We need an exchangeable work coil for the handpiece of our 18 kW liquid-cooled induction heater. Repair crews want to slip it over pipe ends, hubs and bearing rings to free them, shrink-fit them, bend them or preheat them for a weld. The largest work is 133 mm pipe, and it must go in without touching. I'd like it to heat a band at least 50 mm wide, with room for the pipe end to pass 180 mm behind that band. It's held by hand, so keep it under 0.8 kg and no more than 310 mm out from the handpiece. We'd make about 200 a year.

The handpiece is fixed. It has two flat copper terminals in one plane, 2 mm apart. Each has two M6 brass screws with 12 mm washers, 33 mm apart, and a 6 mm coolant hole midway between them. The two rows of screws are 24 mm apart across the split. It delivers up to 1,200 A at 15 to 30 kHz, and tunes itself if the empty coil is between 0.15 and 0.25 microhenry. The water-based coolant runs at 6 litres a minute and 4 bar. Don't use up more than 0.5 bar or warm it by more than 15 K. Every coil must hold 6 bar for three minutes without a leak.

It will work outdoors and in dirty workshops, next to steel that may be red hot. If a pipe comes to rest along the part between the handpiece and the hot end, it mustn't short the coil. Crews change coils on site in gloves, so nothing small should drop out when it's unscrewed.

# The design

**What the brief fixes**

- The work has a radius of 66.5 mm. Everything live must stay outside that, yet close to it, because a wide gap weakens the coupling.
- Current flows in a thin skin: 0.57 mm deep in copper at 15 kHz and 0.40 mm at 30 kHz. Walls thicker than that mostly add mass.
- The inductance window is narrow, so it decides how the turns are connected.
- The copper is cooled from inside, so every current path is also a coolant path.

**One turn, three turns, or three loops side by side**

One ring of 8 mm tube at 74 mm radius has µ0·R·(ln(8R/a) − 2) = 0.28 µH. The leads add about 0.03 µH.

| Option | Empty inductance | Other effects | Verdict |
|---|---|---|---|
| Single loop | about 0.31 µH | Only 8 mm wide | Out of the window |
| Three-turn helix | about 1.4 µH | All coolant in one 6 mm bore at 3.5 m/s, about 0.4 bar in the tube alone | Far out of the window |
| Three loops in parallel | about 0.19 µH | 2 l/min each at 1.2 m/s | Chosen |

The loops sit at a 26 mm pitch and span 60 mm over their outsides. Two leads feed them and serve as coolant manifolds.

**Getting the leads out of the pipe's way**

A bore of 140 mm leaves 3.5 mm round the largest pipe. If the rings simply ran round to the leads, the leads' middle would lie at most 74 mm from the axis. The top of their insulation, 7.5 mm higher, would then be at 66.5 mm, touching the pipe.

So each ring ends in two straight tails that leave it at 25 degrees. They put the middle of the leads 76.4 mm from the axis. The pipe then clears the bare leads by 4.4 mm and the insulation by 2.4 mm. The bending rolls need straight ends anyway.

**Leads: square tube, close together**

The leads are 11 mm square with a 1.5 mm wall. Solid bar with a 6 mm bore would add about 36 mm² of copper over two lengths of 270 mm, or 175 g, and bring the coil to 0.93 kg. Square tube also gives a flat outer wall for the loops and broad facing walls for the current.

The section has a limit at the handpiece. The braze fillet reaches 9.1 mm from the port's centre and the washers begin at 10.5 mm. A 14 mm lead with the same fillet would run under them.

The leads run 1.5 mm apart, then spread by 8 degrees to reach ports 24 mm apart. Their opposed currents push them apart with about µ0·I²/(2 × 11 mm) = 82 N/m, or 14 N over the 168 mm up to the first loop. Two mica covers bonded across both leads hold them together, and a mica strip stops them from closing.

**Ten joints that must not leak or block**

A loop end pushed too far into a lead could shut its 8 mm bore and starve the loops beyond. Each end is therefore mitred and stops on the floor of a seat 1 mm deep, over a 6 mm hole. The seat is 9.4 mm high because the tube crosses it at a slant. The gap above and below the tube runs from 0.05 to 0.5 mm, and the filler's fillet closes it.

The slit is wider than a seat is deep, so the second lead can go in between the loop ends and then move out on to them.

**The handpiece end**

Each lead is brazed into a socket in its own flange half, directly over the port. An 8 × 1.5 O-ring sits in a recess 1.15 mm deep, which squeezes it by 23% when the copper faces meet. The recess is undercut, and its mouth is 0.4 mm smaller than the ring, so the ring stays in when the coil comes off.

The flange's outer corners have a 12 mm radius, which still carries the washers. Square corners would add about 10 g.

Two mica guards bridge the split, one above the leads and one below. The screws' heads stand about 7.6 mm off the flange with their washers, and the end of a pipe pushed right in could touch both halves. The guards stand 10 mm off, so it meets them first. They also reach over the flange's edges, 2 mm proud, against a pipe lying across. They are 8 mm wide, which leaves room for a socket of up to 16 mm on each screw.

**Pieces, and how 200 coils a year are made**

This volume suits stock tube, bar and sheet with simple fixtures.

| Piece | Count | Material | Process | What it asks of the shape |
|---|---|---|---|---|
| Loop | 3 | Deoxidised copper tube, 8 × 1 | Rolled, ends mitred | One radius, straight ends |
| Lead | 2 | Deoxidised copper tube, 11 × 11 × 1.5 | Bent once, then milled | 33 mm bend radius, holes far from the bend |
| Flange half | 2 | Oxygen-free copper | Milled, tumbled, lapped | Flat faces, rounded socket corners |
| End cap | 2 | Deoxidised copper | Milled from square bar, tumbled | Plain shouldered plug |
| Insulating strip | 1 | Mica, 1.2 mm | Cut from sheet | Plain rectangle |
| Lead cover | 2 | Mica, 2 mm | Cut from sheet | Flat, straight edges |
| Flange guard | 2 | Mica, 8 mm | Milled from sheet | Steps open to both sides |

Ordinary tough-pitch copper can turn brittle under a torch, which rules it out here. Bought parts are two EPDM O-rings and 45% silver brazing wire. The leads are covered with mica because a silicone sleeve bears only 200 °C, and polyolefin heat-shrink would melt beside hot work. The epoxy under the mica lies against cooled copper.

**Order of assembly**

1. Seat each lead in its flange half.
2. Put the loops into one lead, then bring in the second lead.
3. Screw the flange to a vented copy of the handpiece, tips up. Put a graphite shim in the slit, hold the loops in a comb and drop in the caps.
4. Torch-braze everything in the fixture. Every piece is seated, so a joint may remelt while its neighbour runs.
5. Pickle, test for leaks and check the flow through each loop.
6. Bond in the mica strip, then bond on the two covers and the two guards.
7. Lap both contact faces together, flush, and push in the O-rings.

**Check against the brief**

| Target | Verdict |
|---|---|
| 133 mm pipe without touching | Met when centred: 3.5 mm at the loops, 2.4 mm at the covers. Not shown when held by hand: nothing in the model centres the pipe, so spacers have to be worked out together with the loops' wrap |
| Band of at least 50 mm | The loops span 60 mm; the heated width is to be tested |
| Pipe end passes 180 mm behind it | Met: 204 mm from inner loop to flange, and 194 mm to its guards |
| At most 310 mm long | Met: 278 mm |
| Under 0.8 kg | 0.75 kg as modelled: loops 263 g, leads 270, flange halves 138, lead covers 54, the rest about 26; to be weighed again with everything the model still lacks |
| 0.15 to 0.25 µH | About 0.19 by estimate; to be tested |
| 1,200 A at 15 to 30 kHz | Outside the brazed seats the thinnest tube wall is 1 mm before rolling, 1.75 skin depths at 15 kHz; heating to be tested |
| At most 0.5 bar drop | Two ports at 3.5 m/s and 1.5 velocity heads each: about 0.2 bar; to be tested with the strainers in |
| At most 15 K rise | Coil loss is estimated at up to 3.6 kW; 3.6 / (0.1 l/s × 4.18) = 8.6 K with water; to be tested |
| No leak at 6 bar | To be tested on every coil. The lead's full wall sees 0.6 × 8² / (2 × 1.5²) = 8.5 MPa; the 0.5 mm floors of its seats rely on the loops brazed to them |
| No short from a resting pipe | Met on the leads and at the flange: 2 mm of mica covers both leads, above and below, from the tips to the flange's braze fillets, and the guards stand 2.4 mm higher than the screws' heads. A straight pipe lying on them, or its flat end pushed in to the guards, can then touch only one lead or one flange half. Missed at the bare loops: a pipe lying across the leads can slide against the inner loop, touch it on both sides and short the coil. The loops need a thin heat-proof wrap, which has to be worked out within their 3.5 mm to the largest pipe. A silicone sleeve would serve only below 200 °C. The life of the mica is to be tested |
| Fits the handpiece, nothing drops out | Fit met: 6.6 mm holes on the given pattern. The O-rings are captive, but the handpiece's four screws and washers come out loose and can drop: missed for those. Each coil must carry its own captive screws and washers; how they are held, and how deep the handpiece's threads run, has to be worked out, and they share about 50 g of spare mass with all else that the model lacks |

**What stays open**

- Brazing leaves the copper soft. At the flange, 65 N on the tip gives 65 × 267 / 320 = 54 MPa, about where annealed copper yields. One loop pushed sideways at its crown bends sooner. The coil carries its own weight and must not be used as a lever. The brief gives no handling force, so whether 65 N is enough has to be asked of the buyer.
- The covers have only 2.4 mm to a 133 mm pipe, and mica chips under blows. The life of the covers, the guards and their bond needs a test beside red-hot steel. Use in the wet outdoors isn't shown either: the mica's cut edges are bare and need a sealing coat that stands the heat.
- With loops in parallel, a normal total flow can hide one clogged loop, so each needs checking at service. Uncooled, that loop can overheat, fail at a joint and spray hot coolant, so each port needs a fixed strainer, within the 0.3 bar left, and the heater must cut out when the total flow falls. The strainers' mesh and area have to be worked out.
- The loops and the end caps are bare. Scale that bridges the caps, or gets past the guards into the flange split, would short the coil, so both must be kept clean. The end of a pipe held against the tips bridges the caps too, so the coil may be switched on only once it is over the work. Care alone doesn't close this: the tips need an insulating cover and the split a filler.

The model below still lacks the loops' wrap and spacers, the tips' cover, the split's filler, the mica's sealing coat, the captive screws and the strainers. It isn't to be released until all of these are in, the handling force is agreed with the buyer, the heater's cut-out is confirmed and the tests named above are passed.

design.py (build123d, millimetres) builds the pieces and their assembly, and ends with product, the parts list, where each made piece names the folder of its shop programs. Its other words: joins: how the copies of a body hold; order: each copy with the way it comes from, and how far; stands: false if it is held, hung or bolted down; mounted: what a wall, door or bench holds; part_of: the larger machine; in_place: wound, tied or threaded where it sits; yearly: how many are made in a year; spec: the ratings, loads, sizes and flows of such a product.

FILE: design.py
"""Water-cooled three-loop work coil for an 18 kW induction heater.

Current and coolant enter one flange half, run down its lead, divide among
the loops and return through the other lead. Nothing on it moves.
At 1,200 A it puts about 9 to 13 kW into steel of 133 mm and takes 6 l/min.
That work clears the loops by 3.5 mm, the bare leads by 4.4 and their mica covers by 2.4.
Brazing leaves the copper soft: about 65 N at the tip bends the leads.
"""
from math import atan, cos, degrees, radians, sin, tan

from build123d import *


# Loops
BORE = 140
TUBE_D = 8
TUBE_WALL = 1  # 1.75 skin depths at 15 kHz
LOOPS = 3
LOOP_PITCH = 26
TIP_TO_LOOP = 6.5
ENTRY = 25  # degrees; the rolls leave the ends straight, which sets the leads outside the bore

# Leads
REACH = 276  # contact face to the tips of the leads
LEAD = 11
LEAD_WALL = 1.5
LEAD_R = 0.8
SLIT = 1.5
SPREAD = 8  # degrees, each lead out to its flange half
KNEE_R = 3 * LEAD
SEAT_H, SEAT_DEPTH = 9.4, 1  # the mitred end of a loop bears on the floor of this oval seat

# Flange halves: no standard pattern; ISO 273 medium holes take the handpiece's four brass M6 screws
FLANGE_W = 22
FLANGE_H = 48
FLANGE_T = 9
FLANGE_R = 12
FLANGE_EDGE = 0.3
SPLIT = 2
BOLT_HOLE = 6.6
BOLT_PITCH = 33
PORT_Y = 12  # each port lies midway between two screws
PORT_D = 6
SOCKET_DEPTH, SOCKET_R = 3, 1

# Face seals: O-ring 8 x 1.5, squeezed 23% when the copper faces meet
RING_BORE, RING_CORD = 8, 1.5
RECESS_D, RECESS_DEPTH = 10.6, 1.15  # the mouth is 0.4 under the ring
UNDERCUT = 30  # degrees; a half dovetail keeps the ring in while coils are changed

# End caps and brazed joints
CAP, CAP_T, CAP_R = 10, 1, 1  # its head rests on the rim of the lead
PLUG_L = 3  # it stops short of the last loop's hole
BRAZE_GAP = 0.1  # a side
FLANGE_FILLET = 3.5
LOOP_FILLET, LOOP_FILLET_H = 2.5, 10.8
COVE = [(0, 1), (0.3, 0.3), (1, 0.03)]  # a fillet's height and width, as shares of its leg
CROWN_H, CROWN_R = 1.5, 1.4

# Insulation
COVER_X = 13  # just clear of the flange fillets
COVER_T = 2
GUARD_W = 8  # leaves room for a socket on the screws
GUARD_H = 10  # off the flange; the screws' heads stand 7.6 with their washers
GUARD_LIP = 2  # over the edge of the flange
GUARD_BACK = 1  # keeps the lip off the lapping plate
GUARD_GAP = 0.4  # to the flange fillets and the cover
STRIP_T = 1.2  # leaves 0.15 a side for its adhesive

# Worked out: x runs from the contact face along the leads, y across the slit
LOOP_R = (BORE + TUBE_D) / 2
TUBE_BORE = TUBE_D - 2 * TUBE_WALL
LOOP_XS = [REACH - TIP_TO_LOOP - i * LOOP_PITCH for i in range(LOOPS)]
LEAD_Y = (SLIT + LEAD) / 2
LEAD_BORE = LEAD - 2 * LEAD_WALL
PAIR_W = 2 * LEAD + SLIT
SEAT_W = TUBE_D + 2 * BRAZE_GAP
OPENING = PAIR_W - 2 * SEAT_DEPTH
TAIL = LOOP_R * tan(radians(ENTRY)) - OPENING / 2 / cos(radians(ENTRY))  # the straight at each end of a loop
SAWN_TAIL = TAIL + TUBE_D / 2 * tan(radians(ENTRY)) + 1  # before its mitre is cut
AXIS_Z = LOOP_R / cos(radians(ENTRY)) - (OPENING + SEAT_DEPTH) / 2 * tan(radians(ENTRY))
SOCKET = LEAD + 2 * BRAZE_GAP
SOCKET_X = FLANGE_T - SOCKET_DEPTH
SPREAD_L = (PORT_Y - LEAD_Y) / sin(radians(SPREAD))
KNEE_X = SOCKET_X + SPREAD_L * cos(radians(SPREAD))
KNEE_SETBACK = KNEE_R * tan(radians(SPREAD / 2))
STRAIGHT_X = KNEE_X + KNEE_SETBACK
SPLIT_EDGE = SPLIT / 2 - PORT_Y  # measured from the port
PLUG = LEAD_BORE - 2 * BRAZE_GAP
RECESS_FLOOR_D = RECESS_D + 2 * RECESS_DEPTH * tan(radians(UNDERCUT))
STRIP_L = int(REACH - STRAIGHT_X)
GUARD_X = FLANGE_T + GUARD_H
GUARD_Z = FLANGE_H / 2 + GUARD_LIP
LEAN = degrees(atan((GUARD_Z - LEAD / 2 - COVER_T) / (REACH - GUARD_X)))


def make_loop():
    """Open ring about X, its opening downward between two straight, mitred ends."""
    with BuildPart() as loop:
        with BuildSketch(Plane.XZ.rotated((ENTRY, 0, 0))):
            with Locations((0, -LOOP_R)):
                Circle(TUBE_D / 2)
                Circle(TUBE_BORE / 2, mode=Mode.SUBTRACT)
        revolve(axis=Axis.X, revolution_arc=360 - 2 * ENTRY)
        extrude(loop.faces().filter_by(GeomType.PLANE), amount=SAWN_TAIL)
        with Locations((0, 0, -AXIS_Z)):
            Box(2 * TUBE_D, OPENING, 2 * TUBE_D, mode=Mode.SUBTRACT)
    return loop.part


def make_lead():
    """Conductor and coolant manifold; turned over, it serves the other side."""
    with BuildPart() as lead:
        with BuildLine() as path:
            FilletPolyline((REACH, 0), (KNEE_X, 0), (SOCKET_X, PORT_Y - LEAD_Y), radius=KNEE_R)
        with BuildSketch(Plane.YZ.offset(REACH)):
            RectangleRounded(LEAD, LEAD, LEAD_R)
            Rectangle(LEAD_BORE, LEAD_BORE, mode=Mode.SUBTRACT)
        sweep(path=path.wire())
        outer_wall = Plane.XZ.offset(-LEAD / 2)
        seats = [outer_wall * Pos(x, 0) for x in LOOP_XS]
        with BuildSketch(*seats):
            SlotOverall(SEAT_H, SEAT_W, rotation=90)
        extrude(amount=SEAT_DEPTH, mode=Mode.SUBTRACT)
        with BuildSketch(*seats):
            Circle(TUBE_BORE / 2)
        extrude(amount=LEAD / 2, mode=Mode.SUBTRACT)
    return lead.part


def socket_floor():
    """The seat of the lead's end in a flange half, square to the spread."""
    return Plane(Pos(0, 0, SOCKET_X) * Rot(0, -SPREAD, 0))


def make_flange_half():
    """Contact face on z = 0, the port on the axis, the split toward -X."""
    with BuildPart() as flange:
        with BuildSketch() as outline:
            with Locations((SPLIT_EDGE + FLANGE_W / 2, 0)):
                Rectangle(FLANGE_W, FLANGE_H)
            fillet(outline.vertices().group_by(Axis.X)[-1], FLANGE_R)
        extrude(amount=FLANGE_T)
        chamfer(flange.edges().filter_by(Plane.XY), FLANGE_EDGE)
        with GridLocations(0, BOLT_PITCH, 1, 2):
            Hole(BOLT_HOLE / 2)
        Hole(PORT_D / 2)
        with Locations((0, 0, RECESS_DEPTH / 2)):  # seal recess
            Cone(RECESS_D / 2, RECESS_FLOOR_D / 2, RECESS_DEPTH, mode=Mode.SUBTRACT)
        with BuildSketch(socket_floor()):  # socket
            RectangleRounded(SOCKET, SOCKET, SOCKET_R)
        extrude(amount=FLANGE_T, mode=Mode.SUBTRACT)
    return flange.part


def make_end_cap():
    """Shouldered plug: it shuts the tip of a lead and turns the coolant into the loops."""
    with BuildPart() as cap:
        with BuildSketch():
            RectangleRounded(CAP, CAP, CAP_R)
        extrude(amount=CAP_T)
        with BuildSketch():
            Rectangle(PLUG, PLUG)
        extrude(amount=-PLUG_L)
    return cap.part


def make_insulating_strip():
    """Mica between the two poles, from the knees to the tips."""
    with BuildPart() as strip:
        with BuildSketch():
            Rectangle(STRIP_L, LEAD)
        extrude(amount=STRIP_T)
    return strip.part


def make_lead_cover():
    """Mica across both leads, from the flange fillets to the tips; it widens where they spread."""
    half = PAIR_W / 2
    wide = half + (STRAIGHT_X - COVER_X) * tan(radians(SPREAD))
    with BuildPart() as cover:
        with BuildSketch():
            with BuildLine():
                Polyline((COVER_X, -wide), (STRAIGHT_X, -half), (REACH, -half),
                         (REACH, half), (STRAIGHT_X, half), (COVER_X, wide), close=True)
            make_face()
        extrude(amount=COVER_T)
    return cover.part


def make_flange_guard():
    """Mica over the flange split: a pipe meets it before it can touch both halves."""
    edge = FLANGE_H / 2
    over_fillet = SOCKET / 2 + FLANGE_FILLET + GUARD_GAP
    foot = LEAD / 2 + COVER_T + GUARD_GAP
    with BuildPart() as guard:
        with BuildSketch(Plane.XZ):
            with BuildLine():
                Polyline((GUARD_BACK, edge), (FLANGE_T, edge), (FLANGE_T, over_fillet), (COVER_X, over_fillet),
                         (COVER_X, foot), (GUARD_X, foot), (GUARD_X, GUARD_Z), (GUARD_BACK, GUARD_Z), close=True)
            make_face()
        extrude(amount=GUARD_W / 2, both=True)
    return guard.part


def make_o_ring():
    """In its free shape: it stands proud until the coil is screwed on."""
    with BuildPart() as ring:
        Torus((RING_BORE + RING_CORD) / 2, RING_CORD / 2)
    return ring.part


def make_flange_braze():
    """Filler as it flows round a lead on its flange half."""
    with BuildPart() as braze:
        for high, wide in COVE:
            rise, toe = high * FLANGE_FILLET, wide * FLANGE_FILLET
            with BuildSketch(Plane.XY.offset(FLANGE_T + rise)):
                with Locations((-(SOCKET_DEPTH + rise) * tan(radians(SPREAD)), 0)):
                    RectangleRounded(SOCKET + 2 * toe, SOCKET + 2 * toe, SOCKET_R + toe)
        loft()
        with BuildSketch(socket_floor()):
            RectangleRounded(LEAD, LEAD, LEAD_R)
        extrude(amount=SPREAD_L, mode=Mode.SUBTRACT)
    return braze.part


def make_loop_braze():
    """Filler as it flows round the end of a loop, into its seat and over the edges of the lead."""
    slope, collar = tan(radians(ENTRY)), SEAT_W / cos(radians(ENTRY))
    with BuildPart() as braze:
        for high, wide in COVE:
            rise, toe = high * LOOP_FILLET, wide * LOOP_FILLET
            with BuildSketch(Plane.XZ.offset(-rise)):
                with Locations((0, (1 - wide) * (SEAT_DEPTH / 2 + rise) * slope)):
                    Ellipse(TUBE_D / 2 + toe, (collar + wide * (LOOP_FILLET_H - collar)) / 2)
        loft()
        extrude(braze.faces().sort_by(Axis.Y)[0], amount=SEAT_DEPTH)
        with Locations((-LOOP_XS[-1], -LEAD / 2, 0)):
            add(make_lead(), mode=Mode.SUBTRACT)
        with Locations((0, -SEAT_DEPTH / 2, 0)):
            Cylinder(TUBE_D / 2, TAIL, rotation=(ENTRY - 90, 0, 0), mode=Mode.SUBTRACT)
    return braze.part


def make_cap_braze():
    """Filler as it flows over an end cap and the rim of its lead."""
    with BuildPart() as braze:
        with BuildSketch():
            RectangleRounded(LEAD, LEAD, CROWN_H)
        extrude(amount=CROWN_H)
        fillet(braze.edges().group_by(Axis.Z)[-1], CROWN_R)
        add(make_end_cap(), mode=Mode.SUBTRACT)
    return braze.part


COIL = Pos(0, 0, LEAD / 2 + COVER_T) * Rot(0, LEAN, 0) * Pos(-REACH, 0, 0)
POLES = [COIL, COIL * Rot(180, 0, 0)]
PORTS = [pole * Pos(0, PORT_Y, 0) * Plane.YZ.location for pole in POLES]
TIPS = [pole * Pos(REACH, LEAD_Y, 0) * Plane.YZ.location for pole in POLES]
LOOP_ENDS = [COIL * Pos(x, 0, 0) * Rot(0, 0, a) * Pos(0, PAIR_W / 2, 0) for a in (0, 180) for x in LOOP_XS]

if __name__ == "__main__":
    loop, lead, flange, cap, ring = make_loop(), make_lead(), make_flange_half(), make_end_cap(), make_o_ring()
    flange_braze, loop_braze, cap_braze = make_flange_braze(), make_loop_braze(), make_cap_braze()
    cover, guard = make_lead_cover(), make_flange_guard()
    assembly = Compound(children=[
        *[pole * Pos(0, LEAD_Y, 0) * lead for pole in POLES],  # Lead
        *[port * flange for port in PORTS],  # Flange half
        *[tip * cap for tip in TIPS],  # End cap
        *[COIL * Pos(x, 0, AXIS_Z) * loop for x in LOOP_XS],  # Loop
        *[port * flange_braze for port in PORTS],  # Flange braze
        *[tip * cap_braze for tip in TIPS],  # Cap braze
        *[end * loop_braze for end in LOOP_ENDS],  # Loop braze
        COIL * Pos(REACH - STRIP_L / 2, STRIP_T / 2, 0) * Rot(90, 0, 0) * make_insulating_strip(),  # Insulating strip-1
        *[pole * Pos(0, 0, LEAD / 2) * cover for pole in POLES],  # Lead cover
        *[pole * guard for pole in POLES],  # Flange guard
        *[port * Pos(0, 0, RECESS_DEPTH - RING_CORD / 2) * ring for port in PORTS],  # O-ring
    ])


def point(place, x, y, z):
    return list((place * Pos(x, y, z)).position)


def way(place, x, y, z):
    return list((place * Pos(x, y, z)).position - place.position)


def pole_steps(n):
    """A lead is seated in its flange half before it meets the loops."""
    return {"group": f"pole {n}", "steps": [
        {"put": [f"Flange half-{n}"]},
        # melted in from wire once the whole coil stands in its fixture
        {"put": [f"Flange braze-{n}"], "from": way(COIL, 1, 0, 0), "travel": 10},
        {"put": [f"Lead-{n}"], "from": way(PORTS[n - 1], *socket_floor().z_dir), "travel": 20},
    ]}


FILLER = {"material": "silver brazing alloy", "finish": "#a08676 metal"}  # tarnished by the torch
BOTH, EACH_LOOP = (1, 2), range(1, LOOPS + 1)

product = {
    "name": "Three-loop induction heater coil, 140 mm",
    "yearly": 200,
    "part_of": "induction heater",
    "stands": False,
    "mounted": ["Flange half-1", "Flange half-2"],
    "pieces": {
        # loops, leads and caps are deoxidised copper C12200
        "Loop": {"folder": "loop", "material": "copper", "finish": "copper"},
        "Lead": {"folder": "lead", "material": "copper", "finish": "copper"},
        "Flange half": {"folder": "flange_half", "material": "copper OFHC", "finish": "copper"},
        "End cap": {"folder": "end_cap", "material": "copper", "finish": "copper"},
        # bare brown mica with no coat
        "Insulating strip": {"folder": "insulating_strip", "material": "mica sheet", "finish": "#5e2a26 plastic"},
        "Lead cover": {"folder": "lead_cover", "material": "mica sheet", "finish": "#5e2a26 plastic"},
        "Flange guard": {"folder": "flange_guard", "material": "mica sheet", "finish": "#5e2a26 plastic"},
        "O-ring": {"bought": f"ORING {RING_BORE}x{RING_CORD}", "material": "rubber EPDM"},
        # filler is bought as wire and drawn as it has flowed, less the film inside each joint
        "Flange braze": {"bought": "brazing wire ISO 17672 Ag 145, 1.5 x 100", "grams": 1.6, **FILLER},
        "Loop braze": {"bought": "brazing wire ISO 17672 Ag 145, 1.5 x 24", "grams": 0.38, **FILLER},
        "Cap braze": {"bought": "brazing wire ISO 17672 Ag 145, 1.5 x 45", "grams": 0.7, **FILLER},
    },
    "joins": [
        # torch-brazed with 45% silver in one fixture; the seated caps and the loops run in the same heat
        *[[f"Lead-{n}", f"{other}-{n}", "solder"] for n in BOTH for other in ("Flange half", "Flange braze", "End cap", "Cap braze")],
        *[[f"Flange braze-{n}", f"Flange half-{n}", "solder"] for n in BOTH],
        *[[f"Cap braze-{n}", f"End cap-{n}", "solder"] for n in BOTH],
        *[[f"Loop-{i}", f"Lead-{n}", "solder"] for n in BOTH for i in EACH_LOOP],
        *[[f"Loop braze-{(n - 1) * LOOPS + i}", other, "solder"]
          for n in BOTH for i in EACH_LOOP for other in (f"Lead-{n}", f"Loop-{i}")],
        # all the mica is bonded with heat-resistant epoxy
        *[["Insulating strip-1", f"Lead-{n}", "glue"] for n in BOTH],
        *[[f"Lead cover-{i}", f"Lead-{n}", "glue"] for i in BOTH for n in BOTH],
        *[[f"Flange guard-{i}", f"Flange half-{n}", "glue"] for i in BOTH for n in BOTH],
        *[[f"O-ring-{n}", f"Flange half-{n}", "snap"] for n in BOTH],
    ],
    "order": [
        pole_steps(1),
        pole_steps(2),
        {"put": ["@pole 1"]},
        {"put": [f"Loop-{i}" for i in EACH_LOOP], "path": [way(COIL, 0, 3, 0), way(COIL, 100, 0, 0)]},
        # the second lead goes in close along the first, then out until the loops bear in its seats
        {"put": ["@pole 2"], "path": [way(COIL, 0, SLIT - 0.2, 0), way(COIL, -300, 0, 0)]},
        # the coil stands tips up, screwed to a vented copy of the handpiece; a graphite shim in the slit
        # holds the leads against the loops, and a comb holds the loops square and at their pitch
        {"put": ["End cap-1", "End cap-2"], "from": way(COIL, 1, 0, 0), "travel": 10},
        # the filler of caps and loops is melted in from wire
        {"put": ["Cap braze-1", "Cap braze-2"], "from": way(COIL, 1, 0, 0), "travel": 10},
        {"put": [f"Loop braze-{i + 1}" for i in range(2 * LOOPS)], "in_place": "poured"},
        # pickled and tested for leaks; back on the fixture, the strip goes in edgewise in place of the shim
        {"put": ["Insulating strip-1"], "from": way(COIL, 0, 0, -1), "travel": LEAD + 5},
        # the upper cover goes in through the loops and down on to the leads
        {"put": ["Lead cover-1"], "path": [way(COIL, 0, 0, 10), way(COIL, 300, 0, 0)]},
        {"put": ["Lead cover-2"], "from": way(COIL, 0, 0, -1), "travel": 10},
        *[{"put": [f"Flange guard-{n}"], "from": way(POLES[n - 1], 1, 0, 1), "travel": 30} for n in BOTH],
        # both contact faces are now lapped on one plate, their ports plugged, and the coil is flushed
        {"put": ["O-ring-1", "O-ring-2"], "from": way(COIL, -1, 0, 0), "travel": 10},
    ],
    "spec": {
        "size": [285, 156, 166],
        "grams": 745,
        "volts": 44,  # across the empty coil: 1,200 A at 30 kHz in 0.19 uH
        "watts": 18000,  # the heater's input
        "mates": [[f"Flange half-{n}", f"holes {BOLT_PITCH}"] for n in BOTH],
        "loads": [{"in": "Lead-1", "bar": 6}, {"in": "Loop-1", "bar": 6}],
        "flows": [{"of": "water", "bar": 6, "in": point(PORTS[0], 0, 0, 2), "out": point(PORTS[1], 0, 0, 2), "bore": PORT_D}],
    },
}
